We sell kits to hobby pilots who film outdoors and carry their gear to the field.
We need a folding four-rotor camera drone, supplied with motors and propellers; the owner adds electronics and battery.

1. Volume is 5,000 a year. The kit should cost us no more than €85 ex works, without the owner's electronics and battery.
2. Motor axes 550 mm apart across the diagonal.
3. It carries a 300 g camera under the body. The camera must shift fore and aft for balance, with at least 170 mm free between its mounting and the ground.
4. It runs on 11.1 V and hovers for 0.13 hours (about 8 minutes) at 150 W without a camera.
5. Ready to fly without a camera, it weighs no more than 1.4 kg and stands no more than 350 mm high.
6. It must take a three-cell 2.2 Ah pack of 106 x 34 x 24 mm and 190 g with an XT90 plug, a flight controller with M3 holes on a 30.5 mm square, and four 30 A speed controllers of 32 x 17 x 6 mm. The battery is changed without opening the body.
7. The arms fold by hand, without tools and with propellers fitted, to no more than 850 mm long and 380 mm wide. With the landing gear folded too, it lies no more than 130 mm deep. The gear may need one common key.
8. It survives a 50 N sideways knock at a motor, and a level 100 mm drop on to a smooth floor with the camera on.
9. It flies outdoors in dry weather. The pilot must be able to tell nose from tail.
10. The owner can replace an arm or a leg with hand tools.

**Design reasoning**

The brief allows 1.4 kg plus a 300 g camera, so the rotors may have to hold up 16.7 N. To climb and correct in wind I want nearly twice that, about 8 N from each rotor.

I choose a bought 35 mm outrunner of 900 rpm per volt, rated at 0.15 N m and 0.3 N m peak, directly under a 241 mm propeller. At 8,000 rpm the rated torque is 126 W on the shaft. If half of that becomes useful downwash, the disc gives (63 x 0.331)^(2/3) = 7.6 N, or 30 N from four. Hover without a camera takes 3.08 N a rotor, ideally 65 W in all, so the 150 W limit asks for 43% overall efficiency. The pack holds 24.4 Wh; using 80% of it gives 0.13 h. Both figures need a thrust stand.

**Folding flat, and staying open**

With 550 mm between motors, the spread propellers sweep a square of 630 mm, so rigid arms miss the 380 mm width. Arms that fold downward would hang their motors 213 mm below the pivots and miss the 130 mm depth. So each arm swings level through 45 degrees, about a vertical pivot 62 mm from the centre, until it points fore and aft. The blades must first be turned along the arms.

The knock decides the lock: 50 N at 213 mm is 10.7 N m. A nut tightened with fingers to 0.3 N m clamps with about 500 N. On two faces at 22 mm radius, with friction of 0.2, that holds only 4.4 N m. I therefore give the knurled nut a 6.4 mm spigot that enters a 6.6 mm seat in the lower plate, with one seat for spread and one for folded. Six turns lower it 3 mm, enough to free its 2.3 mm height. The lock sits 22 mm inboard of the pivot, because outboard the nut would run into the landing gear's bracket.

The root of each arm is sleeved by two like nylon halves, whose trunnions turn in two plates 20 mm apart. The clamp bolt's head runs in a slot of the upper plate and stops at its ends.

**Laminate, and what it gives up**

The cost limit decides the plates and tubes. Carbon laminate is far stronger and stiffer but costs several times as much, so I use phenolic laminate for all but the struts. It also doesn't screen the receiver's aerial. The working title says carbon; the material is phenolic, with glass-epoxy struts, all in carbon black, and the sales text must say so.

The arm tube is 14 mm outside and 12 inside, with a section modulus of 124 mm³. Full thrust bends it at the root block's edge with 8 N x 206.5 mm, or 13 MPa. The 50 N knock gives 83 MPa, against roughly 100 MPa for the laminate. The arm is also soft: at 8 GPa, 8 N lifts the motor by 8 x (206.5³ - 100³)/(3 x 8,000 x 868) = 3 mm. The flight controller's settings must allow for that.

**Legs, rails and battery**

Fixed legs would leave the craft 307 mm deep in its case. Mine hinge at the lower plate and fold outward by 60 degrees; inward they would meet the camera rails. An M3 cap screw, 12 mm from each hinge, locks a leg in either position through both cheeks of its bracket.

The legs splay by 28.5 degrees to a 320 mm track, which puts each foot 110 mm outboard of its hinge. Dropped 100 mm with 1.555 kg, each 8 x 6 mm strut absorbs 0.38 J. In phenolic laminate, with a stiffness of 1.1 N m² over 0.2 m, the moment at the strut head's mouth would be √(6 x 1.1 x 0.38/0.2) = 3.5 N m, plus 0.4 N m of standing weight. Together that is 3.9 N m, or 113 MPa on 34.4 mm³. That is past what I can count on, so the struts are glass-epoxy tube. At 30 GPa its stiffness is 4.1 N m², and the moment √(6 x 4.1 x 0.38/0.2) = 6.8 N m, or 7.2 N m with the standing weight. That is 210 MPa of some 400. Carbon tube of the same size is stronger, but it costs more, and its stiffness puts more load on the heads and brackets, so it would need its own test.

Two 8 mm rails hang below the arm pivots in rubber grommets, so the camera slides to balance. The battery goes under the lower plate, since on top it would need the cover off at every change. Its centre is 37 mm aft, against the camera's 35 mm ahead: 300 x 35 less 190 x 37 is 3,470 g mm, a shift of only 2.2 mm from these two. Three pairs of strap slots let the pack move forward for flight without a camera.

**Making 5,000**

All four arms share the same structural pieces, so one mould makes 40,000 root-block halves a year and one makes 20,000 motor mounts, half of them in orange for the front. At these counts, moulded glass-filled nylon repays its tools, where printing would pay for every hour again. It suits the mounts, covers, brackets, strut heads, clamps, hangers and propellers, and asks for draft and cored sections. The plates are routed from sheet and the tubes sawn, which needs no mould. The dome is ASA for sunlight; two hooded eyes mark the nose. Adapters and nuts are turned aluminium. Clockwise rotors get left-hand threads, so that a starting jerk tightens every propeller nut.

Each speed controller lies in its motor mount under a vented cover. Two power leads and a signal lead run through the tube, past nylon sleeves and bushes that cover the bolts, and rise through a grommet with slack for the fold. Keyed plugs join the signal lead to the flight controller and the power leads to the power board, which has a 30 A fuse for each arm but no main fuse, as one that blew in flight would drop the craft. A short ahead of the arm fuses could start a fire, so the board's bare joints there must be covered with neutral-cure silicone after soldering. The model has neither that step nor the fuses as pieces yet, and both must go in before release. The XT90 socket looks out through the dome's tail and is the only switch.

Each arm is built first: motor, controller, tube, root block. The mount and block are bonded in a flat jig, so that the rotor stands true. Legs go on the lower plate, then arms, then the wired upper plate, rails, skids, dome and propellers. To replace an arm, the owner takes off the dome, pivot bolts, upper plate and that arm's clamp nut. A strut comes out once its pinch screw and the two foot clamps on that side are loosened; a leg's bracket needs the arm off first, since the arm covers one of its screws.

**Against the brief**

1. Cost: not costed. Every piece, mould share and hour of work has to be priced against the €85 before release. Phenolic laminate, shared arm pieces and bought motors serve it; the glass-epoxy struts and the many small screws don't.
2. Motor diagonal: met, 550 mm.
3. Camera: it slides on the rails, and lifting 300 g awaits the thrust stand. Free height is met at about 191 mm, where 170 is asked. The hanger rings are at 193 unloaded, but the 5 mm skids bend under the weight until the foot clamps touch the floor, 1.75 mm lower, and the struts give about 0.5 mm more.
4. Hover: to be tested.
5. Mass and height: met, 1,255 g of the 1,400 allowed and 307 mm of 350.
6. Electronics and battery: met; the pack, the speed controllers and the 30.5 mm hole square are drawn in place at the brief's sizes, and straps and plug are reached from outside.
7. Folding: met, 755 x 337 mm with arms folded (limit 850 x 380) and 114 mm deep with the gear folded too (limit 130). The gear needs a key, and its legs then spread to about 578 mm. Whether the 380 mm width must hold then as well is a question for the buyer; if so, the legs must fold another way or come off.
8. Knock: to be tested. The tube has little margin. With a 2 mm lower plate and a 1.8 mm spigot, the lock's seat would see about 107 MPa on the slot side, and the lower trunnion, 1.3 mm high, about as much, past the laminate's 100. So the lower plate is 2.5 mm thick, the upper 2 mm, the spigot 2.3 mm high and the trunnions 1.8 mm. The seat then sees 107 x 1.4/1.9 = 79 MPa, for about 10 g, and the trunnion, which bears on 1.5 mm instead of 1, gains more. The pivot bolts are 35 mm long, as 30 mm would end 0.5 mm short of their lock nuts. Drop: missed. The struts hold on paper, but they load each head's mouth with 7.2 N m, and the brackets and the lower plate, at the hinge, with 7.2 x 110/99 = 8 N m a leg, nearly twice what phenolic struts would. The stresses there have to be worked out, and a drop test must follow.
9. Dry weather: met; the vents and eyes are open to rain. Nose: to be tested. The eyes are as black as the dome and may not show far off, so the two front motor mounts are moulded in orange, which stays in sight where turning blades would blur.
10. Repair: met, though an arm is replaced whole because its joints are bonded.

**Leg mountings that may still give way**

The model that follows has no strengthening of the heads, the brackets or the lower plate beyond the sizes above, should the drop call for it. The drop holds up its release.

design.py (build123d, millimetres) builds the pieces and their assembly, and ends with product, the parts list, where each made piece names the folder of its shop programs. Its other words: bodies: what moves as one, the first standing still; joins: how the copies of a body hold; joints: a tree, each at 0 in the pose drawn; stops: copies that meet at the end of a range; cables: drawn only; order: each copy with the way it comes from, and how far; show: about six seconds of the product at work; yearly: how many are made in a year; spec: the ratings, loads, sizes and flows of such a product; drives: what moves each axis; tools: tool points with their payload; balances: it walks, flies, swims or balances. Part 1 of 2:

FILE: design.py
"""Folding 550 mm carbon tube quadcopter. The nose points to -y."""
import functools
import math

from build123d import *


# ---- airframe
ROTOR_R = 275  # centre to each motor axis
ARM_Z = 238  # the arms' axes above the floor
AZIMUTHS = (-45, 135, -135, 45)  # front right, rear left (clockwise); front left, rear right (anticlockwise)
FOLD_SENSE = (-1, -1, 1, 1)  # each arm folds toward the fore-and-aft line
ARM_FOLD = 45
PIVOT_R, LOCK_ARM = 62, 22  # the arm's pivot from the centre
LOCK_R = PIVOT_R - LOCK_ARM
PIVOT_XY = PIVOT_R / math.sqrt(2)
M3_CLEAR, M25_CLEAR, INSERT_D, INSERT_L, THUMB_L, M3_WASHER_T = 3.2, 2.7, 4, 4, 8, 0.5
DRAFT = 1

# ---- centre plates
PLATE_GAP, LOWER_T, UPPER_T = 20, 2.5, 2
LOWER_TOP = ARM_Z - PLATE_GAP / 2
LOWER_Z, UPPER_Z = LOWER_TOP - LOWER_T, LOWER_TOP + PLATE_GAP
UPPER_TOP = UPPER_Z + UPPER_T
LOWER_CORNERS = [(65, 6), (56, 15), (56, 63)]  # one quarter of the outline
UPPER_CORNERS = [(65, 5), (71, 11), (71, 25), (57, 35), (52, 52), (32, 52), (29, 61), (17, 68)]  # leaves the gear brackets' screws open
CORNER_R, WINDOW_R = 4, 2
SPACER_SIDE_X, SPACER_END = 60, (26, 56)  # the end spacers stand by the gear brackets, so that both plates take a landing
CENTRE_WINDOW_D = 22
SIDE_WINDOW = [(24, -7), (52, -10), (52, 10), (24, 7)]  # lets air in under the dome
LEAD_GROMMET, LEAD_GROMMET_X = (18, 14, UPPER_T, 23, 2), 31  # hole, bore, panel, flange, flange thickness; an arm's plug passes the bore
PIVOT_HOLE, HEAD_SLOT, LOCK_SEAT_D = 5, 5.7, 6.6  # for the arms' trunnions, their clamp bolts' heads and their clamp nuts' spigots

# ---- arm; sizes along it count from the airframe's centre
TUBE_D, TUBE_WALL, TUBE_FROM, TUBE_L = 14, 1, 33, 165
TUBE_TO = TUBE_FROM + TUBE_L
SLEEVE_D, SLEEVE_BORE, SLEEVE_THROAT = 18, 14.2, 12
BLOCK_FROM, BLOCK_TO, BLOCK_PAD_D, BLOCK_RIB = 31, 68.5, 11, 2
TRUNNION_D, TRUNNION_H = PIVOT_HOLE - 0.2, 1.8
TUBE_HOLE, BUSH_D, GUARD = 5.2, 5.1, (5, M3_CLEAR, 13)  # nylon covers each bolt that crosses the tube, so that no lead meets a thread
SPIGOT_D, SPIGOT_H, SHOULDER_D, SHOULDER_H, KNURL_D, KNURL_H, NUT_CHAMFER = LOCK_SEAT_D - 0.2, 2.3, 10, 2, 12, 4.5, 0.4  # the clamp nut
CLAMP_BOLT_L, CLAMP_TURNS = 30, 6  # turns of the nut that take its spigot out of the seat
SOCKET_FROM, SOCKET_TO, CROSS_BOLT_R, CROSS_PAD_D, CROSS_PAD_Z = 175, 199.5, 186, 7.5, (11, -9.5)
BOAT_FROM, BOAT_W, BOAT_CORNER, DISH_D, BOAT_WALL = 196, 28, 10, 39, 1.8
RIM_Z, KEEL_Z, KEEL_ROUND = 4, (-10, -3), 8  # the keel at the socket and under the motor
COVER_Z, COVER_TO, COVER_ROUND, COVER_WALL = (11, 7.2), 263, 6.5, 1.5
FAIRING_L, WELL_L = 7, 13  # past the socket: its run-out in the keel; the well for the leads
SHOULDER = ((0, 0), (0.1, 0.36), (0.33, 0.68), (0.65, 0.9), (1, 1))  # share of the rounding, share of the depth
MOTOR_Z, COLLAR_D, COLLAR_WALL, LEAD_NOTCH_W = 7.5, 36.5, 1.8, 8
PILLAR_D, PILLAR_BORE, PILLAR_FLOOR = 8.6, 6.2, 3
COVER_SCREWS = [(202.5, 0, 7.4), (251, 12.5, RIM_Z), (251, -12.5, RIM_Z)]  # along, across, top of the boss
COVER_BOSS_D, COVER_PILOT, COVER_SEAT, COVER_SEAT_D, COVER_CLEAR, COVER_SCREW_L = 4.4, 1.7, 2, 4.6, 2.4, 6.5
GILL_FROM, GILL_PITCH, GILLS, GILL, GILL_Y, GILL_SLANT = 208, 4, 3, (1.5, 6), 8, 25
ESC_R, ESC_SIZE, ESC_Z, ESC_RIB_PITCH, ESC_RIB = 226, (32, 17, 6), -1.5, 20, 1.4

# ---- outrunner; heights from its mounting face
MOTOR_D, MOTOR_H, BASE_T, BASE_TUBE_D, BASE_TUBE_H = 35, 21, 3, 10, 15
MOTOR_HOLES = [(19 / 2, 45), (25 / 2, 135), (19 / 2, 225), (25 / 2, 315)]  # M3 in crossed pairs, 19 and 25 apart
STATOR_D, STATOR_Z, STATOR_H, TEETH, COIL_OVER = 28, 6, 10, 12, 2
CAN_Z, CAN_TOP = 3.4, 17.4
CAN_WALL, POLES, AIR_GAP = 1.2, 14, 0.3
SHAFT_D, BEARING_D, BEARING_W = 4, 8, 3  # MR84 bearings
BELL_BOSS_D, BELL_BOSS_H, BELL_CIRCLE, BELL_T = 11, 1, 15, 2.6
BASE_WINDOW_R, BELL_WINDOW_R, BELL_WINDOWS = 11.5, 12.6, 8

# ---- propeller, adapter and nut
FLANGE_D, FLANGE_T, SEAT_D, SEAT_H = 20, 2.5, 10, 4
DRIVE_D, DRIVE_FLATS, DRIVE_H, STUD_D, STUD_L = 7, 5.5, 4, 5, 9.5
HUB_D, HUB_H, HUB_PLAY, HUB_BORE, PROP_PITCH = 12, 6, 0.2, 5.1, 114  # 9.5 x 4.5 inch
BLADE = [  # radius, width in plan, thickness, height of the chord over the seat
    (4, 7, 4.2, 2.2), (9, 6.5, 4, 2.3), (16, 7.5, 3.4, 3), (25, 14, 2.8, 3.7), (38, 21, 2.5, 4), (54, 25.5, 2.3, 3.8), (70, 26, 2.1, 3.5), (86, 24, 1.8, 3.2), (101, 19.5, 1.6, 3), (112, 14, 1.4, 3), (118, 9, 1.2, 3), (120.5, 4, 1.1, 3)]
BLADE_EDGE, BLADE_LEAD = 0.7, 0.48  # land of the edges; share of the width ahead of the axis
ROOT_R, ROOT_TWIST = 32, 20  # radius of the steepest section; length over which the twist runs out at the hub
WASHER_T = 1
DISC, DISC_FREE, DISC_FITTED = (10, 5.2, 0.5), 0.75, 0.55  # DIN 2093 A 10: keeps 330 N on the hub as the nylon creeps and cools
NUT_D, NUT_H, NUT_SKIRT, NUT_TIP_D, TOMMY_D, TOMMY_Z = 11.5, 14, 2, 2, 2, 10.8
NUT_THREAD_L, NUT_DRILL, NUT_DRILL_L = 7.3, 4.2, 8.5
PROP_Z = MOTOR_Z + MOTOR_H + SEAT_H

# ---- landing gear and rails
HINGE_X, HINGE_Z, STRUT_Y, SPLAY = 50, 211, 56, 28.5
GEAR_FOLD = 60
STRUT_D, STRUT_WALL, STRUT_L = 8, 1, 209
SKID_D, SKID_WALL, SKID_L = 5, 1, 360
TIP_D, TIP_L, TIP_BORE, TIP_ROUND = 17, 20, 4.7, 3
LEG = (HINGE_Z - TIP_D / 2) / math.cos(math.radians(SPLAY))  # hinge to skid
TONGUE_W, CHEEK_T, CLEVIS_PLAY, BRACKET_BASE = 8, 3, 0.3, 4
BRACKET_W, BRACKET_H = TONGUE_W + CLEVIS_PLAY + 2 * CHEEK_T, LOWER_Z - HINGE_Z
BRACKET_SCREWS, TAIL_WINDOW = (-16, 1), (-12.5, -2.5)  # the window's outer edge stops the standing leg
CHEEK = [(-20, BRACKET_H), (-20, 10.5), (-15.5, 6), (-15.5, -8.5), (-12, -8.5), (-9, -4.2), (-3.5, -4.2), (-1.5, -5.4), (6.2, -5.4), (5, BRACKET_H)]  # arches over the rail
CHEEK_R = 1.5
TAIL_R, TAIL_ANGLE, TAIL_D, EYE_D, WEB_T, POCKET_D = 12, 127, 8, 10.5, 3, 4.4
BRIDGE_Z = TAIL_R * math.sin(math.radians(TAIL_ANGLE + GEAR_FOLD)) - TAIL_D / 2  # the bridge between the cheeks stops the folded leg
LOCK_SCREW_L, LOCK_OUT = 14, 14.5  # the lock screw crosses both cheeks and bears a landing in double shear; it is drawn so far for the fold
HEAD_D, HEAD_FROM, HEAD_SEAT, HEAD_TO, NECK_X, EAR, EAR_D, SLIT_W = 12, 7, 10, 23, -4.2, (9, -15), 7, 1.6
HEAD_BORE = STRUT_D - 0.1  # closer than the strut, so that the pinch screw has no play to take up
EAR_T, EAR_ROOT, EAR_FLANKS, PINCH_SCREW_L = 10, 3, (12, -30), 14  # the pinch ear's thickness, and the upper and lower flanks by which it widens into the socket's wall
CLAMP_D, CLAMP_L, CLAMP_NECK_D, CLAMP_H, CLAMP_LAND, CLAMP_COLLAR = 13.5, 20, 11, 26, 5, (13.5, 7)
CLAMP_BORE, CLAMP_HINGE = SKID_D - 0.1, 2  # the land is closer than the skid, and the slit runs on to a thin back that lets the jaws spring over it
CLAMP_SEAT = LEG - HEAD_SEAT - STRUT_L
FOOT_SCREW_X, FOOT_SCREW_L, FOOT_PAD_D, FOOT_PAD_Z, FOOT_CLEAR, FOOT_PILOT = 7.5, 13, 7, (-5.6, 7.6), 3.1, 2.3
RAIL_D, RAIL_WALL, RAIL_L, RAIL_Z = 8, 1, 212, 201
RING_D, RING_T, HANGER_W, HANGER_T, HANGER_HEAD, HANGER_ROOF, NUT_WINDOW = 16, 3, 11, 6, 13, 5.5, (5.45, 5.5)  # the window grips the nut's flats
HANGER_H = LOWER_Z - RAIL_Z
GROMMET, GROMMET_SQUEEZE = (12, RAIL_D, RING_T, 16, 2), 0.5  # the ring is so much smaller than the groove, and squeezes the rubber on to the rail

# ---- dome; heights from its rim
DOME_Z, DOME_H, DOME_W, DOME_WALL = 247, 60, 161, 1.5
BAND, BAND_H = 0.5, 6.5  # the band round the rim stands so far proud
DOME_WAIST_Y, DOME_NOSE, DOME_NOSE_FULL, DOME_CROWN_Y = -5, 103, 2.1, -8
DOME_TAIL = 84
LATITUDES = (4, 16, 28, 40, 52, 64, 74, 82, 87)
EYE_X, EYE_Y, EYE_Z, EYE_SIZE, EYE_TOE, EYE_LEAN = 33.5, -98, 24, (33, 26), 12, 10
HOOD_LIP, HOOD_ROOT, HOOD_L, EYE_DRAFT, EYE_RUNOUT = 2.2, 3.2, 44, 0.8, 12
HOOD_BLEND, LIP_R = 6, 1.2
VENTS_Y, VENT, VENT_DEPTH = (-42, -22, -2), (38, 1.8), 12
NOSE_RIDGES = [[(-1.5, 26.5), (1.5, 26.5), (9.5, 47), (-9.5, 47)], [(2.7, 26.5), (10.5, 26.5), (19, 47), (10.7, 47)], [(-10.5, 26.5), (-2.7, 26.5), (-10.7, 47), (-19, 47)], [(-10, 20), (10, 20), (10.3, 25), (-10.3, 25)]]
NOSE_SHIFT = (0, -3.2, -2.1)  # the ridges are the dome's own face moved so far, and run out in the brow
DOME_SCREW_X, DOME_SCREW_Y, DOME_BOSS_D, DOME_RIB, DOME_RIB_X = 66, (16, -20), 7, (16, 1.2), 76
DOME_PEG_X, DOME_PEG_D, DOME_PEG_L = 59, 2.9, 2.5  # pegs by the front posts place the dome, and let it go on one way only
DOME_NOTCH = (23, 22)  # in the tail, for the battery's plug

# ---- electrics
BOARD_PITCH, BOARD_T = 30.5, 1.6  # the 30.5 mm flight stack pattern
POWER_Y, POWER_SPACER = 45, 5  # the power board stands behind the flight controller
POWER_CORNERS, POWER_SCREWS = [(30, -21), (30, 7), (22, 7), (22, 21)], [(17, 16), (11, -17)]  # its right half, which leaves a plate screw open
POWER_Z = UPPER_TOP + POWER_SPACER
BOARD_TOP = POWER_Z + BOARD_T
XT90, XT30 = (20.8, 10.4, 10.9, 4.5, 10), (10.2, 5.2, 5, 2, 5.5)  # width, thickness, pitch and size of the pins, depth of the mouth
XT90_Y, XT90_MOUTH, XT90_BACK, XT90_GRIP, XT90_HOLE = 7, 24.6, 2.5, 18, 3.8  # its pins on the board; mouth and back from there
XT90_LUG, XT90_SLOT = (9.45, 9.4), (1.4, 0.6)
XT30_X, XT30_Y, XT30_BASE, XT30_GRIP, XT30_HOLE = 25, (0, -14), 4.5, 11, 1.8  # for the front and the rear arms
SOLDER_PIN_L = 3.2
SENSE_Y, SENSE_H = -17, 4.2  # the socket that gives the flight controller the pack's voltage
FLIGHT_SIZE, DAMPER = 38, (4.2, 3, BOARD_T, 6.5, 2.2)
FLIGHT_Z = UPPER_TOP + DAMPER[4]
PORT, PORT_R, PORT_ASIDE, BUZZER_PORT_X = (5, 5, 4), 16.5, 5, -7  # the flight controller's sockets
BATTERY, BATTERY_Y, PAD = (106, 34, 24), 37, (110, 26, 2)  # slung under the lower plate, behind the camera; packs to 44 wide go in
BATTERY_Z = LOWER_Z - PAD[2] - BATTERY[2]
STRAP_W, STRAP_T, STRAP_SLOT, STRAP_PITCH = 12, 1, (14, 3), 40
STRAP_X = BATTERY[1] / 2 + STRAP_T / 2
RECEIVER, RECEIVER_Y = (20, 28, 8), -53
BUZZER, BUZZER_AT = (12, 9.5), (-19, -42)
CAMERA_Y = -35  # on the rails, ahead of the battery


def pairs(*places):
    """Each place and its mirror image on the left."""
    return [(side * x, y) for x, y in places for side in (1, -1)]


def quarters(x, y):
    return [(x, y), (-x, y), (-x, -y), (x, -y)]


def mirrored(quarter):
    """A whole outline from the corners of its first quarter."""
    half = quarter + [(-x, y) for x, y in reversed(quarter)]
    return half + [(-x, -y) for x, y in half]


def polar(r, angle):
    return r * math.cos(math.radians(angle)), r * math.sin(math.radians(angle))


SPACERS = [(SPACER_SIDE_X, 0), (-SPACER_SIDE_X, 0), *quarters(*SPACER_END)]
BRACKET_HOLES = [p for x in BRACKET_SCREWS for p in quarters(HINGE_X + x, STRUT_Y)]
DOME_SCREWS, DOME_PEGS = pairs(*[(DOME_SCREW_X, y) for y in DOME_SCREW_Y]), pairs((DOME_PEG_X, DOME_SCREW_Y[1]))
POWER_HOLES = pairs(*POWER_SCREWS)
POWER_POSTS = [(x, POWER_Y + y) for x, y in POWER_HOLES]
ARM_SOCKETS = [(math.copysign(XT30_X, x), XT30_Y[y > 0]) for x, y in (polar(1, a) for a in AZIMUTHS)]
FLIGHT_HOLES = quarters(BOARD_PITCH / 2, BOARD_PITCH / 2)
MOTOR_SCREWS = [polar(*h) for h in MOTOR_HOLES]
BELL_SCREWS = [polar(BELL_CIRCLE / 2, a) for a in (45, 135, 225, 315)]
UP, DOWN = (Align.CENTER, Align.CENTER, Align.MIN), (Align.CENTER, Align.CENTER, Align.MAX)


def pin(x, y, z, d, h, draft=DRAFT):
    """A round boss or core pin, d across at height z, that narrows by its draft over h (downward if h is negative)."""
    plane = Plane((x, y, z), x_dir=(1, 0, 0), z_dir=(0, 0, math.copysign(1, h)))
    return Solid.make_cone(d / 2, d / 2 - abs(h) * math.tan(math.radians(draft)), abs(h), plane)


# ======================================================================== dome
@functools.cache
def dome_body(inset=0):
    """The dome's smooth body, or what lies inset under its skin."""
    low, high = (math.sin(math.radians(a)) for a in (LATITUDES[0], LATITUDES[-1]))
    sections = []
    for latitude in LATITUDES:
        size = math.cos(math.radians(latitude))
        rise = (math.sin(math.radians(latitude)) - low) / (high - low)
        middle = DOME_WAIST_Y + (DOME_CROWN_Y - DOME_WAIST_Y) * (1 - size)
        ring = []
        for k in range(24):
            c, s = polar(1, 90 + 15 * k)
            length, full = (DOME_TAIL, 2) if s > 0 else (DOME_NOSE, DOME_NOSE_FULL)
            reach = size / (abs(c) ** full + abs(s) ** full) ** (1 / full)
            ring.append(Vector((DOME_W / 2 - inset) * reach * c, middle + (length - inset) * reach * s, (DOME_H - inset) * rise))
        sections.append(Wire([Edge.make_spline(ring, periodic=True, parameters=list(range(25)))]))
    return Solid.make_loft(sections)


def eye_barrel(side, front, back, start=0):
    """An oval barrel along y behind an eye's lip; front and back are added to the eye's half axes."""
    lip = Pos(side * EYE_X, EYE_Y - start, EYE_Z) * Rot(0, 0, side * EYE_TOE) * Rot(-EYE_LEAN, 0, 0)
    root = Pos(side * EYE_X, EYE_Y + HOOD_L, EYE_Z)
    a, b = EYE_SIZE[0] / 2, EYE_SIZE[1] / 2
    return Solid.make_loft([place * Wire([Edge.make_ellipse(a + more, b + more, Plane.XZ)]) for place, more in ((lip, front), (root, back))])


def eye_hood(side):
    """The barrel round an eye, with its lip rounded."""
    with BuildPart() as hood:
        add(eye_barrel(side, HOOD_LIP, HOOD_ROOT))
        fillet(hood.edges().sort_by(Axis.Y)[0], LIP_R)
    return hood.part


@functools.cache
def dome_outside():
    """The dome before it is hollowed: hoods, nose ridges, rim band, eyes and crown vents."""
    with BuildPart() as ridges:
        with BuildSketch(Plane.XZ.offset(DOME_NOSE / 2)):
            for corners in NOSE_RIDGES:
                Polygon(*corners, align=None)
        extrude(amount=DOME_NOSE)
        add(Pos(NOSE_SHIFT) * dome_body(), mode=Mode.INTERSECT)
    with BuildPart() as dome:
        add(dome_body())
        for side in (1, -1):
            add(eye_hood(side))
            fillet(dome.edges(Select.NEW).sort_by(SortBy.LENGTH)[-1], HOOD_BLEND)
        add(ridges.part)
        add(dome_body(-BAND).split(Plane.XY.offset(BAND_H), Keep.BOTTOM))
        for side in (1, -1):
            add(eye_barrel(side, 0, -EYE_DRAFT, start=EYE_RUNOUT), mode=Mode.SUBTRACT)
        with BuildSketch(Plane.XY.offset(DOME_H + 1)):
            with Locations(*[(0, y) for y in VENTS_Y]):
                SlotOverall(*VENT)
        extrude(amount=-VENT_DEPTH, taper=DRAFT, mode=Mode.SUBTRACT)
    return dome.part


@functools.cache
def dome_posts():
    """Four cored posts for threaded inserts, each tied to the wall by a rib, and two pegs ribbed to the front posts."""
    foot = UPPER_TOP - DOME_Z
    with BuildPart() as posts:
        for x, y in DOME_PEGS:
            add(pin(x, y, foot - DOME_PEG_L, DOME_PEG_D, DOME_H, -0.3))
        chamfer(posts.edges().group_by(Axis.Z)[0], 0.5)
        for x, y in DOME_SCREWS:
            add(pin(x, y, foot, DOME_BOSS_D, DOME_H, -0.5))
        with BuildSketch(Plane.XY.offset(foot + 1)):
            with Locations(*pairs(*[(DOME_RIB_X, y) for y in DOME_SCREW_Y])):
                Rectangle(*DOME_RIB)
            with Locations(*pairs(((DOME_PEG_X + DOME_SCREW_X) / 2, DOME_SCREW_Y[1]))):
                Rectangle(DOME_SCREW_X - DOME_PEG_X, DOME_RIB[1])
        extrude(amount=DOME_H, taper=-0.5)
        add(dome_body(DOME_WALL / 2), mode=Mode.INTERSECT)
        for x, y in DOME_SCREWS:
            with Locations((x, y, foot)):
                Cylinder(INSERT_D / 2, INSERT_L, align=UP, mode=Mode.SUBTRACT)
            add(pin(x, y, foot + INSERT_L, INSERT_D - 0.4, DOME_H, 0.5) & dome_body(DOME_WALL + 0.5), mode=Mode.SUBTRACT)
    return posts.part


@functools.cache
def dome_notch():
    """Open at the rim, so that the dome comes down over the battery's socket."""
    wide, high = DOME_NOTCH
    flare = high * math.tan(math.radians(2 * DRAFT))
    with BuildPart() as notch:
        with BuildSketch(Plane.XZ.offset(-DOME_TAIL)) as gate:
            Polygon((-wide / 2 - flare, 0), (wide / 2 + flare, 0), (wide / 2, high), (-wide / 2, high), align=None)
            fillet(gate.vertices().group_by(Axis.Y)[-1], WINDOW_R)
        extrude(amount=DOME_TAIL / 3)
    return notch.part


def make_dome():
    with BuildPart() as dome:
        add(dome_outside())
        add(dome_body(DOME_WALL), mode=Mode.SUBTRACT)
        add(dome_notch(), mode=Mode.SUBTRACT)
        add(dome_posts())
    return dome.part


# ======================================================================== arm
def boat_plan(inset):
    """The motor mount seen from above: a rounded stern that widens to the dish."""
    x, y, small, large = BOAT_FROM + BOAT_CORNER, BOAT_W / 2 - BOAT_CORNER, BOAT_CORNER - inset, DISH_D / 2 - inset
    flare = math.degrees(math.asin((DISH_D / 2 - BOAT_CORNER) / math.hypot(ROTOR_R - x, y)) - math.atan2(y, ROTOR_R - x))
    stern = lambda s, a: Vector(x, s * y) + Vector(*polar(small, s * a))
    bow = lambda a: Vector(ROTOR_R, 0) + Vector(*polar(large, a))
    return Wire([
        Edge.make_line(stern(-1, 180), stern(1, 180)),
        Edge.make_three_point_arc(stern(1, 180), stern(1, 135), stern(1, 90 + flare)),
        Edge.make_line(stern(1, 90 + flare), bow(90 + flare)),
        Edge.make_three_point_arc(bow(90 + flare), bow(0), bow(-90 - flare)),
        Edge.make_line(bow(-90 - flare), stern(-1, 90 + flare)),
        Edge.make_three_point_arc(stern(-1, 90 + flare), stern(-1, 135), stern(-1, 180))])


@functools.cache
def boat_body(heights, rounding, inset=0):
    """Lofted from the rim to a sloping keel or roof, whose heights are given at the stern and at the motor."""
    near, far = (z - RIM_Z - math.copysign(inset, z - RIM_Z) for z in heights)
    x = BOAT_FROM + BOAT_CORNER
    sections = []
    for inward, deep in SHOULDER:
        slope = math.degrees(math.atan2(deep * (near - far), ROTOR_R - x))
        sections.append(Pos(x, 0, RIM_Z + deep * near) * Rot(0, slope, 0) * Pos(-x, 0, 0) * boat_plan(inset + inward * (rounding - inset)))
    return Solid.make_loft(sections)


def along_arm(d, start, end):
    return Solid.make_cylinder(d / 2, end - start, Plane((start, 0, 0), x_dir=(0, 1, 0), z_dir=(1, 0, 0)))


@functools.cache
def mount_well():
    """The well in which the tube's mouth opens into the boat."""
    with BuildPart() as well:
        with BuildSketch(Plane.XY.offset(-SLEEVE_THROAT / 2 - 0.5)):
            with Locations((SOCKET_TO + WELL_L / 2, 0)):
                RectangleRounded(WELL_L, SLEEVE_THROAT + 0.6, 1)
        extrude(amount=SLEEVE_D, taper=-DRAFT)
    return well.part


def make_motor_mount():
    with BuildPart() as fittings:
        with BuildSketch(Plane.XY.offset(ESC_Z)):
            with Locations((ESC_R, 0)), GridLocations(ESC_RIB_PITCH, 0, 2, 1):
                Rectangle(ESC_RIB, DISH_D)
        extrude(amount=KEEL_Z[0], taper=-DRAFT)
        add(pin(ROTOR_R, 0, MOTOR_Z, COLLAR_D, KEEL_Z[0] - MOTOR_Z, -DRAFT))
        add(pin(ROTOR_R, 0, MOTOR_Z, COLLAR_D - 2 * COLLAR_WALL, KEEL_Z[0] - MOTOR_Z), mode=Mode.SUBTRACT)
        with BuildSketch(Plane.XY.offset(ESC_Z + 0.8)):
            with Locations((ROTOR_R - COLLAR_D / 2, 0)):
                Rectangle(LEAD_NOTCH_W, LEAD_NOTCH_W)
        extrude(amount=MOTOR_Z - KEEL_Z[0], taper=-DRAFT, mode=Mode.SUBTRACT)
        for x, y in MOTOR_SCREWS:
            add(pin(ROTOR_R + x, y, MOTOR_Z, PILLAR_D, KEEL_Z[0] - MOTOR_Z, -DRAFT))
        for x, y, z in COVER_SCREWS:
            add(pin(x, y, z, COVER_BOSS_D, KEEL_Z[0] - z, -0.5))
    with BuildPart() as mount:
        add(boat_body(KEEL_Z, KEEL_ROUND))
        with BuildSketch():  # tube socket, faired into the keel
            Polygon((SOCKET_FROM, 0), (SOCKET_FROM, SLEEVE_D / 2 - 1), (SOCKET_FROM + 1, SLEEVE_D / 2), (SOCKET_TO + FAIRING_L, SLEEVE_D / 2), (SOCKET_TO + FAIRING_L, 0), align=None)
        revolve(axis=Axis.X)
        with Locations((SOCKET_TO, 0, RIM_Z)):
            Box(2 * FAIRING_L, DISH_D, SLEEVE_D, align=(Align.MIN, Align.CENTER, Align.MIN), mode=Mode.SUBTRACT)
        add(boat_body(KEEL_Z, KEEL_ROUND, BOAT_WALL) - along_arm(SLEEVE_D, SOCKET_FROM, SOCKET_TO), mode=Mode.SUBTRACT)
        add(mount_well(), mode=Mode.SUBTRACT)
        add(fittings.part & boat_body(KEEL_Z, KEEL_ROUND, BOAT_WALL / 2))
        add(fittings.part.split(Plane.XY.offset(RIM_Z)))
        with BuildSketch():  # pads for the cross bolt, which backs the socket's bond up
            with Locations((CROSS_BOLT_R, 0)):
                SlotOverall(2 * CROSS_PAD_D, CROSS_PAD_D)
        extrude(amount=CROSS_PAD_Z[0], taper=2 * DRAFT)
        add(pin(CROSS_BOLT_R, 0, 0, CROSS_PAD_D - 0.3, CROSS_PAD_Z[1]))
        add(tube_seat(SOCKET_FROM, TUBE_TO, SOCKET_TO + 0.6), mode=Mode.SUBTRACT)
        with Locations((CROSS_BOLT_R, 0)):
            Hole(M3_CLEAR / 2, SLEEVE_D)
        for x, y in MOTOR_SCREWS:
            with Locations((ROTOR_R + x, y)):
                Hole(M3_CLEAR / 2, SLEEVE_D)
            add(pin(ROTOR_R + x, y, MOTOR_Z - PILLAR_FLOOR, PILLAR_BORE, KEEL_Z[0] - MOTOR_Z, -DRAFT), mode=Mode.SUBTRACT)
        for x, y, z in COVER_SCREWS:
            with Locations((x, y, z)):
                Cylinder(COVER_PILOT / 2, COVER_SCREW_L - 1, align=DOWN, mode=Mode.SUBTRACT)
    return mount.part


def tube_seat(mouth, shoulder, end):
    """The bore for an arm tube: lead-in, seat, and the throat that the leads pass."""
    way = math.copysign(1, shoulder - mouth)
    outline = [(mouth, 0), (mouth, SLEEVE_BORE / 2 + 0.4), (mouth + 0.4 * way, SLEEVE_BORE / 2), (shoulder, SLEEVE_BORE / 2), (shoulder, SLEEVE_THROAT / 2), (end, SLEEVE_THROAT / 2), (end, 0)]
    return Solid.revolve(Face(Wire.make_polygon(outline)), 360, Axis.X)


def make_mount_cover():
    with BuildPart() as cover:
        add(boat_body(COVER_Z, COVER_ROUND))
        add(boat_body(COVER_Z, COVER_ROUND, COVER_WALL), mode=Mode.SUBTRACT)
        for x, y, z in COVER_SCREWS:
            add(pin(x, y, z, COVER_SEAT_D + 1.8, COVER_Z[0], -DRAFT) & boat_body(COVER_Z, COVER_ROUND, COVER_WALL / 3))
        for x, y, z in COVER_SCREWS:
            add(pin(x, y, z + COVER_SEAT, COVER_SEAT_D, COVER_Z[0], -DRAFT), mode=Mode.SUBTRACT)
            with Locations((x, y)):
                Hole(COVER_CLEAR / 2, SLEEVE_D)
        add(pin(ROTOR_R, 0, RIM_Z, COLLAR_D + 0.6, COVER_Z[0], -DRAFT), mode=Mode.SUBTRACT)  # clears the motor
        with Locations((COVER_TO, 0, 0)):
            Box(DISH_D, 2 * DISH_D, 2 * SLEEVE_D, align=(Align.MIN, Align.CENTER, Align.CENTER), mode=Mode.SUBTRACT)
        add(along_arm(SLEEVE_D + 0.4, SOCKET_FROM, SOCKET_TO + 0.2), mode=Mode.SUBTRACT)  # sits over the socket
        with BuildSketch(Plane.XY.offset(RIM_Z + 1)):  # gills
            for side in (1, -1):
                with Locations(*[(GILL_FROM + k * GILL_PITCH, side * GILL_Y) for k in range(GILLS)]):
                    SlotOverall(GILL[1], GILL[0], rotation=90 - side * GILL_SLANT)
        extrude(amount=COVER_Z[0], taper=-DRAFT, mode=Mode.SUBTRACT)
    return cover.part


def make_root_block():
    """One of two like halves that are bonded round the tube's root. Their bushes meet in the tube, and their trunnions turn in the plates."""
    with BuildPart() as half:
        with BuildSketch():
            Polygon((BLOCK_FROM, 0), (BLOCK_FROM + 0.2, SLEEVE_D / 2 - 0.6), (BLOCK_FROM + 0.8, SLEEVE_D / 2), (BLOCK_TO - 0.8, SLEEVE_D / 2), (BLOCK_TO - 0.2, SLEEVE_D / 2 - 0.6), (BLOCK_TO, 0), align=None)
        revolve(axis=Axis.X, revolution_arc=180)
        with BuildSketch():  # pads that bear on the plate, and the spine between them
            with Locations((PIVOT_R, 0), (LOCK_R, 0)):
                Circle(BLOCK_PAD_D / 2)
            with Locations(((PIVOT_R + LOCK_R) / 2, 0)):
                Rectangle(LOCK_ARM, BLOCK_RIB + 0.4)
        extrude(amount=PLATE_GAP / 2, taper=DRAFT)
        with Locations((PIVOT_R, 0, PLATE_GAP / 2)):
            Cylinder(TRUNNION_D / 2, TRUNNION_H, align=UP)
        chamfer(half.edges().sort_by(Axis.Z)[-1], 0.3)
        add(tube_seat(BLOCK_TO, TUBE_FROM, BLOCK_FROM), mode=Mode.SUBTRACT)
        for r in (PIVOT_R, LOCK_R):
            add(pin(r, 0, SLEEVE_BORE / 2 + 0.1, BUSH_D, -SLEEVE_BORE / 2 - 0.1, 0.5))
        with Locations((PIVOT_R, 0), (LOCK_R, 0)):
            Hole(M3_CLEAR / 2, PLATE_GAP)
    return half.part


CLAMP_NUT_H = SHOULDER_H + KNURL_H


def make_clamp_nut():
    """Origin on the shoulder that clamps the lower plate; the spigot enters a seat at either end of the plate's slot and locks the arm. The head is knurled."""
    with BuildPart() as nut:
        with BuildSketch(Plane.XZ) as section:
            Polygon((3 / 2, SPIGOT_H), (SPIGOT_D / 2, SPIGOT_H), (SPIGOT_D / 2, 0), (SHOULDER_D / 2, 0), (SHOULDER_D / 2, -SHOULDER_H), (KNURL_D / 2, -SHOULDER_H), (KNURL_D / 2, -CLAMP_NUT_H), (3 / 2, -CLAMP_NUT_H), align=None)
            chamfer([*section.vertices().group_by(Axis.X)[-1], section.vertices().group_by(Axis.Y)[-1].sort_by(Axis.X)[-1]], NUT_CHAMFER)
        revolve(axis=Axis.Z)
    return nut.part


def carbon_tube(d, wall, length, holes=(), hole_d=0):
    """Along x from 0, with cross holes along z."""
    with BuildPart() as tube:
        with BuildSketch(Plane.YZ):
            Circle(d / 2)
            Circle(d / 2 - wall, mode=Mode.SUBTRACT)
        extrude(amount=length)
        for x in holes:
            with Locations((x, 0)):
                Hole(hole_d / 2, d)
    return tube.part


TUBE_HOLES = [r - TUBE_FROM for r in (LOCK_R, PIVOT_R, CROSS_BOLT_R)]


def make_arm_tube():
    return carbon_tube(TUBE_D, TUBE_WALL, TUBE_L, TUBE_HOLES, TUBE_HOLE)


# ======================================================================== propeller, adapter, nut
def blade_chord(r, width, high):
    """Leading and trailing edge (y, z) of an anticlockwise blade that points along +x."""
    slope = PROP_PITCH / (2 * math.pi * max(r, ROOT_R)) * min((r - BLADE[0][0]) / ROOT_TWIST, 1)
    return [(y, high + y * slope) for y in (width * BLADE_LEAD, width * (BLADE_LEAD - 1))]


def blade_section(r, width, thick, high, hand):
    (y0, z0), (y1, z1) = blade_chord(r, width, high)
    at = lambda share, rise: Vector(r, hand * (y0 + (y1 - y0) * share), z0 + (z1 - z0) * share + rise)
    land, belly = BLADE_EDGE / 2, max(thick - 2.6, 0) / 2 + 0.05
    camber = thick - BLADE_EDGE - belly
    back = [at(share, land + camber * full) for share, full in ((0, 0), (0.1, 0.62), (0.33, 1), (0.66, 0.7), (1, 0))]
    face = [at(1, -land), at(0.5, -land - belly), at(0, -land)]
    return Wire([Edge.make_spline(back, parameters=[0, 0.14, 0.36, 0.67, 1]), Edge.make_line(back[-1], face[0]), Edge.make_spline(face, parameters=[0, 0.5, 1]), Edge.make_line(face[-1], back[0])])


def propeller(hand):
    blade = Solid.make_loft([blade_section(*row, hand) for row in BLADE])
    with BuildPart() as prop:
        Cylinder(HUB_D / 2, HUB_H, align=UP)
        with PolarLocations(0, 2):
            add(blade)
        with BuildSketch():  # two flats take the torque
            Circle((DRIVE_D + HUB_PLAY) / 2)
            Rectangle(DRIVE_FLATS + HUB_PLAY, HUB_D, mode=Mode.INTERSECT)
        extrude(amount=DRIVE_H + 0.3, mode=Mode.SUBTRACT)
        Hole(HUB_BORE / 2, HUB_H)
    return prop.part


def make_propeller_ccw():
    return propeller(1)


def make_propeller_cw():
    return propeller(-1)


ADAPTER_H = SEAT_H + DRIVE_H + STUD_L


def make_propeller_adapter():
    with BuildPart() as adapter:
        with BuildSketch(Plane.XZ):
            Polygon((0, 0), (FLANGE_D / 2, 0), (FLANGE_D / 2, FLANGE_T), (SEAT_D / 2, FLANGE_T), (SEAT_D / 2, SEAT_H), (DRIVE_D / 2, SEAT_H), (DRIVE_D / 2, SEAT_H + DRIVE_H - 0.4),
                    (DRIVE_D / 2 - 0.4, SEAT_H + DRIVE_H), (STUD_D / 2, SEAT_H + DRIVE_H), (STUD_D / 2, ADAPTER_H - 0.6), (STUD_D / 2 - 0.6, ADAPTER_H), (0, ADAPTER_H), align=None)
        revolve(axis=Axis.Z)
        Cylinder(BELL_BOSS_D / 2 + 0.025, BELL_BOSS_H, align=UP, mode=Mode.SUBTRACT)  # pilot on the bell's boss
        with Locations(*[(s * (DRIVE_FLATS + DRIVE_D) / 2, 0, SEAT_H) for s in (1, -1)]):
            Box(DRIVE_D, DRIVE_D, DRIVE_H, align=UP, mode=Mode.SUBTRACT)
        with Locations(*BELL_SCREWS):
            Hole(M25_CLEAR / 2, FLANGE_T)
    return adapter.part


OGIVE_R = ((NUT_H - NUT_SKIRT) ** 2 + ((NUT_D - NUT_TIP_D) / 2) ** 2) / (NUT_D - NUT_TIP_D)


def make_spinner_nut():
    with BuildPart() as nut:
        with BuildSketch(Plane.XZ):
            with BuildLine():
                Polyline((NUT_TIP_D / 2, NUT_H), (0, NUT_H), (0, NUT_DRILL_L + NUT_DRILL / 2 / math.tan(math.radians(70))), (NUT_DRILL / 2, NUT_DRILL_L), (NUT_DRILL / 2, NUT_THREAD_L),
                         (STUD_D / 2, NUT_THREAD_L), (STUD_D / 2, 0), (NUT_D / 2, 0), (NUT_D / 2, NUT_SKIRT))
                RadiusArc((NUT_D / 2, NUT_SKIRT), (NUT_TIP_D / 2, NUT_H), -OGIVE_R)
            make_face()
        revolve(axis=Axis.Z)
        with Locations((0, 0, TOMMY_Z)):
            Cylinder(TOMMY_D / 2, NUT_D, rotation=(90, 0, 0), mode=Mode.SUBTRACT)
    return nut.part


# ======================================================================== landing gear and rails
def make_gear_bracket():
    """Origin on the hinge, x outboard."""
    with BuildPart() as bracket:
        with BuildSketch(Plane.XZ) as cheek:
            Polygon(*CHEEK, align=None)
            *corners, outer = cheek.vertices().filter_by(lambda v: v.Y < BRACKET_H - 1).sort_by(Axis.X)
            fillet(corners, CHEEK_R)
            fillet(cheek.vertices().sort_by_distance(outer)[0], CORNER_R)
        extrude(amount=BRACKET_W / 2, both=True)
        with Locations((0, 0, BRIDGE_Z)):  # fork
            Box(3 * BRACKET_W, TONGUE_W + CLEVIS_PLAY, BRACKET_H - BRACKET_BASE - BRIDGE_Z, align=UP, mode=Mode.SUBTRACT)
        with Locations((sum(TAIL_WINDOW) / 2, 0, BRACKET_H)):
            Box(TAIL_WINDOW[1] - TAIL_WINDOW[0], TONGUE_W + CLEVIS_PLAY, BRACKET_BASE, align=DOWN, mode=Mode.SUBTRACT)
        with BuildSketch(Plane.XZ):  # hinge hole, and the lock screw's holes for the standing and the folded leg
            with Locations((0, 0), polar(TAIL_R, TAIL_ANGLE), polar(TAIL_R, TAIL_ANGLE + GEAR_FOLD)):
                Circle(M3_CLEAR / 2)
        extrude(amount=BRACKET_W, both=True, mode=Mode.SUBTRACT)
        with Locations(*[(x, 0, BRACKET_H) for x in BRACKET_SCREWS]):
            Hole(INSERT_D / 2, BRACKET_BASE)
    return bracket.part


TAIL = polar(TAIL_R, TAIL_ANGLE - SPLAY)


def strut_seat():
    """The strut's bore with its lead-in, and the slit that lets it close."""
    with BuildPart() as seat:
        with BuildSketch(Plane.XZ):
            Polygon((0, -HEAD_SEAT), (HEAD_BORE / 2, -HEAD_SEAT), (HEAD_BORE / 2, 0.4 - HEAD_TO), (STRUT_D / 2 + 0.4, -HEAD_TO), (0, -HEAD_TO), align=None)
        revolve(axis=Axis.Z)
        with BuildSketch(Plane.YZ):
            Polygon((-SLIT_W / 2 + 0.2, -HEAD_SEAT), (-SLIT_W / 2, -HEAD_TO), (SLIT_W / 2, -HEAD_TO), (SLIT_W / 2 - 0.2, -HEAD_SEAT), align=None)
        extrude(amount=EAR[0] + EAR_D, dir=(1, 0, 0))
    return seat.part


def make_strut_head():
    """Origin on the hinge, the strut along -z, x outboard."""
    seat = strut_seat()
    flank = math.degrees(math.acos((EYE_D - TAIL_D) / 2 / TAIL_R))
    eye, tail = ([Vector(at) + Vector(*polar(d / 2, TAIL_ANGLE - SPLAY + s * flank)) for s in (1, -1)] for at, d in (((0, 0), EYE_D), (TAIL, TAIL_D)))
    lobe = [Vector(EAR) + Vector(*polar(EAR_D / 2, math.copysign(90, a) - a)) for a in EAR_FLANKS]
    root = [(EAR_ROOT, p.Y + (p.X - EAR_ROOT) * math.tan(math.radians(a))) for p, a in zip(lobe, EAR_FLANKS)]
    with BuildPart() as head:
        with BuildSketch(Plane.XZ):  # strut socket
            Polygon((0, -HEAD_FROM), (TONGUE_W / 2 - 0.5, -HEAD_FROM), (HEAD_D / 2, -HEAD_SEAT), (HEAD_D / 2, 0.5 - HEAD_TO), (HEAD_D / 2 - 0.5, -HEAD_TO), (0, -HEAD_TO), align=None)
        revolve(axis=Axis.Z)
        with BuildSketch(Plane.XZ):  # tongue with hinge eye, tail and neck
            for at, d in (((0, 0), EYE_D), (TAIL, TAIL_D)):
                with Locations(at):
                    Circle(d / 2)
            Polygon(*reversed(eye), *tail, align=None)
            Polygon((NECK_X, 0), (NECK_X, -HEAD_SEAT), (0, EAR[1]), (HEAD_D / 2 + 0.2, EAR[1]), (HEAD_D / 2 + 0.2, -HEAD_FROM), (EYE_D / 2 - 0.2, 0), align=None)
        extrude(amount=TONGUE_W / 2, both=True, taper=DRAFT)
        with BuildSketch(Plane.XZ):  # pinch ear
            with Locations(EAR):
                Circle(EAR_D / 2)
            Polygon(*root, *reversed(lobe), align=None)
        extrude(amount=EAR_T / 2, both=True, taper=DRAFT)
        for side in (1, -1):  # cored down to a web
            with BuildSketch(Plane.XZ.offset(side * WEB_T / 2)):
                with Locations((TAIL[0] / 2, TAIL[1] / 2), ((NECK_X + HEAD_D / 2) / 2, -HEAD_SEAT / 2 - 0.5)):
                    Circle(POCKET_D / 2)
            extrude(amount=side * HEAD_D / 2, mode=Mode.SUBTRACT)
        add(seat, mode=Mode.SUBTRACT)
        with BuildSketch(Plane.XZ):
            for at, d in (((0, 0), M3_CLEAR), (TAIL, INSERT_D), (EAR, M25_CLEAR)):
                with Locations(at):
                    Circle(d / 2)
        extrude(amount=TONGUE_W, both=True, mode=Mode.SUBTRACT)
    return head.part


def make_strut():
    return carbon_tube(STRUT_D, STRUT_WALL, STRUT_L)


def make_skid():
    return carbon_tube(SKID_D, SKID_WALL, SKID_L)


def make_rail():
    return carbon_tube(RAIL_D, RAIL_WALL, RAIL_L)


def clamp_socket():
    """The strut's bore in the skid clamp, with its lead-in."""
    outline = [(CLAMP_SEAT, 0), (CLAMP_SEAT, STRUT_D / 2), (CLAMP_H - 0.4, STRUT_D / 2), (CLAMP_H, STRUT_D / 2 + 0.4), (CLAMP_H, 0)]
    return Solid.revolve(Face(Wire.make_polygon(outline)), 360, Axis.X)


def make_skid_clamp():
    """A slit tee that wraps the skid (along y) and closes on the strut (along x)."""
    with BuildPart() as tee:
        with BuildSketch() as sleeve:
            Polygon((0, -CLAMP_L / 2), (CLAMP_D / 2 - 0.2, -CLAMP_L / 2), (CLAMP_D / 2, 0), (CLAMP_D / 2 - 0.2, CLAMP_L / 2), (0, CLAMP_L / 2), align=None)
            fillet(sleeve.vertices().group_by(Axis.X)[1], 1.5)
        revolve(axis=Axis.Y)
        with BuildSketch():
            collar, under = CLAMP_COLLAR[0] / 2, CLAMP_H - CLAMP_COLLAR[1]  # the neck, with a collar at its mouth
            Polygon((0, 0), (CLAMP_H, 0), (CLAMP_H, collar - 0.5), (CLAMP_H - 0.5, collar), (under + 1, collar), (under, CLAMP_NECK_D / 2), (0, CLAMP_NECK_D / 2), align=None)
        revolve(axis=Axis.X)
        with Locations((FOOT_SCREW_X, 0, FOOT_PAD_Z[0])):  # one screw between the tubes draws the slit shut on both
            Cylinder(FOOT_PAD_D / 2, FOOT_PAD_Z[1] - FOOT_PAD_Z[0], align=UP)
            Hole(FOOT_PILOT / 2, 2 * CLAMP_D)
            Cylinder(FOOT_CLEAR / 2, -FOOT_PAD_Z[0], align=UP, mode=Mode.SUBTRACT)
        with BuildSketch():
            mouth = [(0, CLAMP_L / 2), (SKID_D / 2 + 0.4, CLAMP_L / 2), (CLAMP_BORE / 2 + 0.07, CLAMP_L / 2 - 0.4), (CLAMP_BORE / 2, CLAMP_LAND / 2)]
            Polygon(*[(x, -y) for x, y in mouth], *reversed(mouth), align=None)
        revolve(axis=Axis.Y, mode=Mode.SUBTRACT)
        add(clamp_socket(), mode=Mode.SUBTRACT)
        with BuildSketch(Plane.YZ.offset(CLAMP_HINGE - CLAMP_D / 2)):  # slit
            Polygon(*[(y * CLAMP_L / 2, z * (SLIT_W / 2 - 0.15 * (y == 0))) for y, z in ((-1, -1), (0, -1), (1, -1), (1, 1), (0, 1), (-1, 1))], align=None)
        extrude(amount=CLAMP_H + CLAMP_D / 2, dir=(1, 0, 0), mode=Mode.SUBTRACT)
    return tee.part


def make_skid_tip():
    with BuildPart() as tip:
        Cylinder(TIP_D / 2, TIP_L)
        fillet(tip.edges().filter_by(GeomType.CIRCLE), TIP_ROUND)
        Hole(TIP_BORE / 2, TIP_L)
        chamfer(tip.edges().filter_by(GeomType.CIRCLE).sort_by(SortBy.RADIUS)[:2], 0.4)
    return tip.part


def make_rail_hanger():
    """Origin on the rail's axis; the head traps the lock nut of an arm's pivot bolt."""
    with BuildPart() as hanger:
        with BuildSketch(Plane.XZ):
            Circle(RING_D / 2)
            Rectangle(HANGER_W, HANGER_H, align=(Align.CENTER, Align.MIN))
        extrude(amount=RING_T / 2, both=True)
        with Locations((0, 0, HANGER_H)):
            Box(HANGER_W, HANGER_T, HANGER_HEAD, align=DOWN)
        with BuildSketch(Plane.XZ):
            Circle((GROMMET[0] - GROMMET_SQUEEZE) / 2)
            with Locations((0, HANGER_H - HANGER_ROOF)):
                Rectangle(*NUT_WINDOW, align=(Align.CENTER, Align.MAX))
        extrude(amount=HANGER_T, both=True, mode=Mode.SUBTRACT)
        with Locations((0, 0, HANGER_H)):
            Hole(M3_CLEAR / 2, HANGER_ROOF)
    return hanger.part


# ======================================================================== centre plates
def rounded(corners, radius):
    with BuildSketch() as shape:
        Polygon(*corners, align=None)
        fillet(shape.vertices(), radius)
    return shape.sketch


def centre_plate_plan(quarter, holes, slot_w):
    """What both plates share: outline, pivots, and the curved slots for the arms' clamp bolts."""
    outline = rounded(mirrored(quarter), CORNER_R)
    with BuildSketch() as plan:
        add(outline)
        for azimuth, sense in zip(AZIMUTHS, FOLD_SENSE):
            ends = sorted(azimuth + 180 + sense * angle for angle in (0, ARM_FOLD))
            SlotArc(Edge.make_circle(LOCK_ARM, Plane(origin=polar(PIVOT_R, azimuth)), *ends), slot_w, mode=Mode.SUBTRACT)
        with Locations(*quarters(PIVOT_XY, PIVOT_XY)):
            Circle(PIVOT_HOLE / 2, mode=Mode.SUBTRACT)
        with Locations(*SPACERS, *holes):
            Circle(M3_CLEAR / 2, mode=Mode.SUBTRACT)
    return plan.sketch


def make_lower_plate():
    """Each curved slot ends in two seats, which lock the arm spread and folded. The battery's straps go through any pair of the straight slots."""
    plan, window = centre_plate_plan(LOWER_CORNERS, BRACKET_HOLES, M3_CLEAR), rounded(SIDE_WINDOW, WINDOW_R)
    with BuildPart() as plate:
        with BuildSketch():
            add(plan)
            with PolarLocations(0, 2):
                add(window, mode=Mode.SUBTRACT)
            for azimuth, sense in zip(AZIMUTHS, FOLD_SENSE):
                with Locations(polar(PIVOT_R, azimuth)), Locations(*[polar(LOCK_ARM, azimuth + 180 + sense * angle) for angle in (0, ARM_FOLD)]):
                    Circle(LOCK_SEAT_D / 2, mode=Mode.SUBTRACT)
            with GridLocations(2 * STRAP_X, STRAP_PITCH, 2, 3):
                SlotCenterToCenter(STRAP_SLOT[0] - 2, STRAP_SLOT[1], rotation=90, mode=Mode.SUBTRACT)
        extrude(amount=LOWER_T)
    return plate.part


def make_upper_plate():
    """The ends of its slots meet the clamp bolts' heads and stop the arms."""
    plan = centre_plate_plan(UPPER_CORNERS, DOME_SCREWS + DOME_PEGS + FLIGHT_HOLES + POWER_POSTS, HEAD_SLOT)
    with BuildPart() as plate:
        with BuildSketch():
            add(plan)
            Circle(CENTRE_WINDOW_D / 2, mode=Mode.SUBTRACT)
            with GridLocations(2 * LEAD_GROMMET_X, 0, 2, 1):
                Circle(LEAD_GROMMET[0] / 2, mode=Mode.SUBTRACT)
        extrude(amount=UPPER_T)
    return plate.part


def make_battery_pad():
    with BuildPart() as pad:
        with BuildSketch():
            RectangleRounded(*PAD[:2], CORNER_R)
        extrude(amount=PAD[2])
    return pad.part


POWER_OUTLINE = POWER_CORNERS + [(-x, y) for x, y in reversed(POWER_CORNERS)]


def make_power_board():
    outline = rounded(POWER_OUTLINE, WINDOW_R)
    with BuildPart() as board:
        with BuildSketch():
            add(outline)
            with Locations(*POWER_HOLES):
                Circle(M3_CLEAR / 2, mode=Mode.SUBTRACT)
            with Locations(*ARM_SOCKETS), GridLocations(0, XT30[2], 1, 2):
                Circle(XT30_HOLE / 2, mode=Mode.SUBTRACT)
            with Locations(*pairs((XT90[2] / 2, XT90_Y))):
                Circle(XT90_HOLE / 2, mode=Mode.SUBTRACT)
            with Locations(*pairs((XT90_LUG[0], XT90_Y + XT90_LUG[1]))):
                SlotOverall(*XT90_SLOT, rotation=90, mode=Mode.SUBTRACT)
        extrude(amount=BOARD_T)
    return board.part


# ======================================================================== bought: outrunner
def make_motor_base():
    with BuildPart() as base:
        Cylinder(MOTOR_D / 2, BASE_T, align=UP)
        chamfer(base.edges().sort_by(Axis.Z)[0], 0.8)
        Cylinder(BASE_TUBE_D / 2, BASE_TUBE_H, align=UP)
        with BuildSketch():  # air windows; the leads leave by one
            with PolarLocations(BASE_WINDOW_R, 4):
                RectangleRounded(7, 7.5, 1.5)
            with Locations(*MOTOR_SCREWS):
                Circle(3 / 2)
            Circle(BEARING_D / 2 - 0.8)
        extrude(amount=BASE_TUBE_H, mode=Mode.SUBTRACT)
        with Locations((0, 0, 0), (0, 0, BASE_TUBE_H - BEARING_W)):
            Cylinder(BEARING_D / 2, BEARING_W, align=UP, mode=Mode.SUBTRACT)
    return base.part


def make_motor_bearing():
    with BuildPart() as bearing:
        Cylinder(BEARING_D / 2, BEARING_W, align=UP)
        Hole(SHAFT_D / 2 + 0.02, BEARING_W)
        with BuildSketch(Plane.XY, Plane.XY.offset(BEARING_W)):  # shields
            Circle(BEARING_D / 2 - 0.5)
            Circle(SHAFT_D / 2 + 0.5, mode=Mode.SUBTRACT)
        extrude(amount=0.2, both=True, mode=Mode.SUBTRACT)
    return bearing.part

def make_motor_stator():
    with BuildPart() as stator:
        with BuildSketch(Plane.XY.offset(STATOR_Z)):
            Circle(STATOR_D / 2)
            Circle(STATOR_D / 2 - 1, mode=Mode.SUBTRACT)
            with PolarLocations(STATOR_D / 2, TEETH, 180 / TEETH):
                Rectangle(3, 1.4, mode=Mode.SUBTRACT)
            with PolarLocations(10, TEETH):
                Rectangle(7, 1.8)
            Circle(7)
            Circle(BASE_TUBE_D / 2, mode=Mode.SUBTRACT)
        extrude(amount=STATOR_H)
    return stator.part


def make_motor_winding():
    stator = make_motor_stator()
    with BuildPart() as winding:
        with BuildSketch(Plane.XY.offset(STATOR_Z - COIL_OVER)):
            with PolarLocations(0, TEETH):
                Polygon((7.1, -1.6), (12.6, -2.9), (12.6, 2.9), (7.1, 1.6), align=None)
        extrude(amount=STATOR_H + 2 * COIL_OVER - 0.4)
        with BuildSketch(Plane.XY.offset(STATOR_Z - COIL_OVER)):  # the wires from coil to coil
            Circle(8)
            Circle(6.5, mode=Mode.SUBTRACT)
        extrude(amount=COIL_OVER / 2)
        add(stator, mode=Mode.SUBTRACT)
    return winding.part


def make_motor_can():
    """The steel ring with its magnets."""
    with BuildPart() as can:
        with BuildSketch(Plane.XY.offset(CAN_Z)):
            Circle(MOTOR_D / 2)
            Circle(MOTOR_D / 2 - CAN_WALL, mode=Mode.SUBTRACT)
        extrude(amount=CAN_TOP - CAN_Z)
        with BuildSketch(Plane.XY.offset(STATOR_Z)):
            with PolarLocations(STATOR_D / 2 + AIR_GAP, POLES):
                Rectangle(2.2, 5, align=(Align.MIN, Align.CENTER))
        extrude(amount=STATOR_H)
    return can.part


def make_motor_bell():
    """The spoked end cap with the shaft and its circlip."""
    with BuildPart() as bell:
        with BuildSketch(Plane.XZ):
            Polygon((0, -1.6), (SHAFT_D / 2, -1.6), (SHAFT_D / 2, -0.7), (3.2, -0.7), (3.2, -0.1), (SHAFT_D / 2, -0.1), (SHAFT_D / 2, BASE_TUBE_H + 0.1), (2.6, BASE_TUBE_H + 0.1), (4.5, MOTOR_H - BELL_T),
                    (MOTOR_D / 2 - 2.5, MOTOR_H - BELL_T), (MOTOR_D / 2 - 2, CAN_TOP), (MOTOR_D / 2, CAN_TOP), (MOTOR_D / 2, MOTOR_H - 1.4), (MOTOR_D / 2 - 2, MOTOR_H),
                    (BELL_BOSS_D / 2, MOTOR_H), (BELL_BOSS_D / 2, MOTOR_H + BELL_BOSS_H - 0.1), (0, MOTOR_H + BELL_BOSS_H - 0.1), align=None)
        revolve(axis=Axis.Z)
        with BuildSketch(Plane.XY.offset(MOTOR_H)):
            with PolarLocations(BELL_WINDOW_R, BELL_WINDOWS, 180 / BELL_WINDOWS):
                SlotOverall(6.4, 4.4, rotation=90)
            with Locations(*BELL_SCREWS):
                Circle(2.5 / 2)
        extrude(amount=-BELL_T, mode=Mode.SUBTRACT)
    return bell.part


# ======================================================================== bought: electrics
def soft_box(size, radius):
    with BuildPart() as box:
        Box(*size, align=UP)
        fillet(box.edges(), radius)
    return box.part


def make_speed_controller():
    return soft_box(ESC_SIZE, 1.5)


def make_battery():
    return soft_box(BATTERY, 2.5)


def make_receiver():
    return soft_box(RECEIVER, 1)


def make_flight_controller():
    with BuildPart() as board:
        with BuildSketch():
            RectangleRounded(FLIGHT_SIZE, FLIGHT_SIZE, 3)
            with Locations(*FLIGHT_HOLES):
                Circle(DAMPER[0] / 2, mode=Mode.SUBTRACT)
        extrude(amount=BOARD_T)
        for (x, y), size in (((0, 0), (4, 4, 1)), ((-8, 0), (10, 10, 1.4)), ((7, 5), (3, 5, 1.2)), ((7.5, -16), (8, 6, 2.8))):  # gyro, processor, barometer, USB
            with Locations((x, y, BOARD_T)):
                Box(*size, align=UP)
        with Locations((0, 0, BOARD_T)), Locations(*quarters(PORT_R, PORT_ASIDE), (0, PORT_R), (0, -PORT_R), (BUZZER_PORT_X, -PORT_R)):  # keyed sockets: speed controllers, pack voltage, receiver, buzzer
            Box(*PORT, align=UP)
    return board.part


def make_buzzer():
    with BuildPart() as buzzer:
        Cylinder(BUZZER[0] / 2, BUZZER[1], align=UP)
        fillet(buzzer.edges().sort_by(Axis.Z)[-1], 0.5)
        with Locations((0, 0, BUZZER[1])):
            Hole(1, 2)
    return buzzer.part


def make_battery_strap():
    inside = (BATTERY[1], LOWER_TOP - BATTERY_Z)
    with BuildPart() as strap:
        with BuildSketch(Plane.YZ):
            with Locations((0, inside[1] / 2)):
                RectangleRounded(inside[0] + 2 * STRAP_T, inside[1] + 2 * STRAP_T, 2)
                RectangleRounded(*inside, 1, mode=Mode.SUBTRACT)
        extrude(amount=STRAP_W / 2, both=True)
    return strap.part


def xt_plan(size, less=0):
    """The keyed outline of an XT pair."""
    x, y, key = size[0] / 2 - less, size[1] / 2 - less, size[1] / 4
    return [(x, -y), (x, y), (key - x, y), (-x, y - key), (-x, key - y), (key - x, -y)]


def xt_male(size, length):
    """Shroud and pins, with the mouth at z = 0."""
    with BuildPart() as male:
        with BuildSketch():
            Polygon(*xt_plan(size), align=None)
        extrude(amount=length)
        with BuildSketch():
            Polygon(*xt_plan(size, size[1] / 10), align=None)
            with GridLocations(size[2], 0, 2, 1):
                Circle(size[3] / 2, mode=Mode.SUBTRACT)
        extrude(amount=size[4], mode=Mode.SUBTRACT)
    return male.part


def xt_female(size, length):
    """Body and nose, with the shoulder between them at z = 0."""
    with BuildPart() as female:
        with BuildSketch():
            Polygon(*xt_plan(size), align=None)
        extrude(amount=-length)
        with BuildSketch():
            Polygon(*xt_plan(size, size[1] / 10 + 0.1), align=None)
            with GridLocations(size[2], 0, 2, 1):
                Circle(size[3] / 2, mode=Mode.SUBTRACT)
        extrude(amount=size[4] - 0.3)
    return female.part


def make_battery_socket():
    """XT90PW-M: lies on the board, which is at -y."""
    body = xt_male(XT90, XT90_MOUTH + XT90_BACK)
    with BuildPart() as socket:
        add(body)
        with BuildSketch(Plane.XZ):  # solder pins and the lugs that take the pull
            with Locations(*pairs((XT90[2] / 2, XT90_MOUTH))):
                Circle(XT90_HOLE / 2 - 0.15)
            with Locations(*pairs((XT90_LUG[0], XT90_MOUTH - XT90_LUG[1]))):
                Rectangle(XT90_SLOT[1] - 0.2, XT90_SLOT[0] - 0.4)
        extrude(amount=XT90[1] / 2 + SOLDER_PIN_L)
    return socket.part


def make_battery_plug():
    return xt_female(XT90, XT90_GRIP)


def make_arm_socket():
    """XT30UPB-F: stands on the board."""
    body = xt_female(XT30, XT30_BASE)
    with BuildPart() as socket:
        add(body)
        with Locations((0, 0, -XT30_BASE)), GridLocations(XT30[2], 0, 2, 1):
            Cylinder(XT30_HOLE / 2 - 0.1, SOLDER_PIN_L, align=DOWN)
    return socket.part


def make_arm_plug():
    return xt_male(XT30, XT30_GRIP)


# ======================================================================== bought: fasteners
def make_button_screw(d, length):
    """ISO 7380."""
    head, high, key = {2.5: (4.7, 1.4, 1.5), 3: (5.7, 1.65, 2)}[d]
    with BuildPart() as screw:
        with BuildSketch(Plane.XZ):
            with BuildLine():
                Polyline((0.45 * d, high), (0, high), (0, -length), (0.38 * d, -length), (d / 2, 0.12 * d - length), (d / 2, 0), (head / 2, 0), (head / 2, 0.15 * high))
                RadiusArc((head / 2, 0.15 * high), (0.45 * d, high), -0.6 * head)
            make_face()
        revolve(axis=Axis.Z)
        with BuildSketch(Plane.XY.offset(high)):
            RegularPolygon(key / 2, 6, major_radius=False)
        extrude(amount=-0.65 * high, mode=Mode.SUBTRACT)
    return screw.part


def make_cap_screw(length):
    """ISO 4762, M3."""
    with BuildPart() as screw:
        Cylinder(5.5 / 2, 3, align=UP)
        Cylinder(3 / 2, length, align=DOWN)
        chamfer(screw.edges().filter_by(GeomType.CIRCLE).sort_by(Axis.Z)[0], 0.3)
        with BuildSketch(Plane.XY.offset(3)):
            RegularPolygon(2.5 / 2, 6, major_radius=False)
        extrude(amount=-1.5, mode=Mode.SUBTRACT)
    return screw.part


def make_tapping_screw(d, length):
    head, high = {2.2: (4.2, 1.8), 2.9: (5.5, 2.4)}[d]
    with BuildPart() as screw:
        Cylinder(head / 2, high, align=UP)
        fillet(screw.edges().sort_by(Axis.Z)[-1], high / 2)
        Cylinder(d / 2, length - high, align=DOWN)
        with Locations((0, 0, high - length)):
            Cone(0.2, d / 2, high, align=DOWN)
        with Locations((0, 0, high)), PolarLocations(0, 2, angular_range=180):
            Box(0.9 * d, 0.5, high / 2, align=DOWN, mode=Mode.SUBTRACT)
    return screw.part
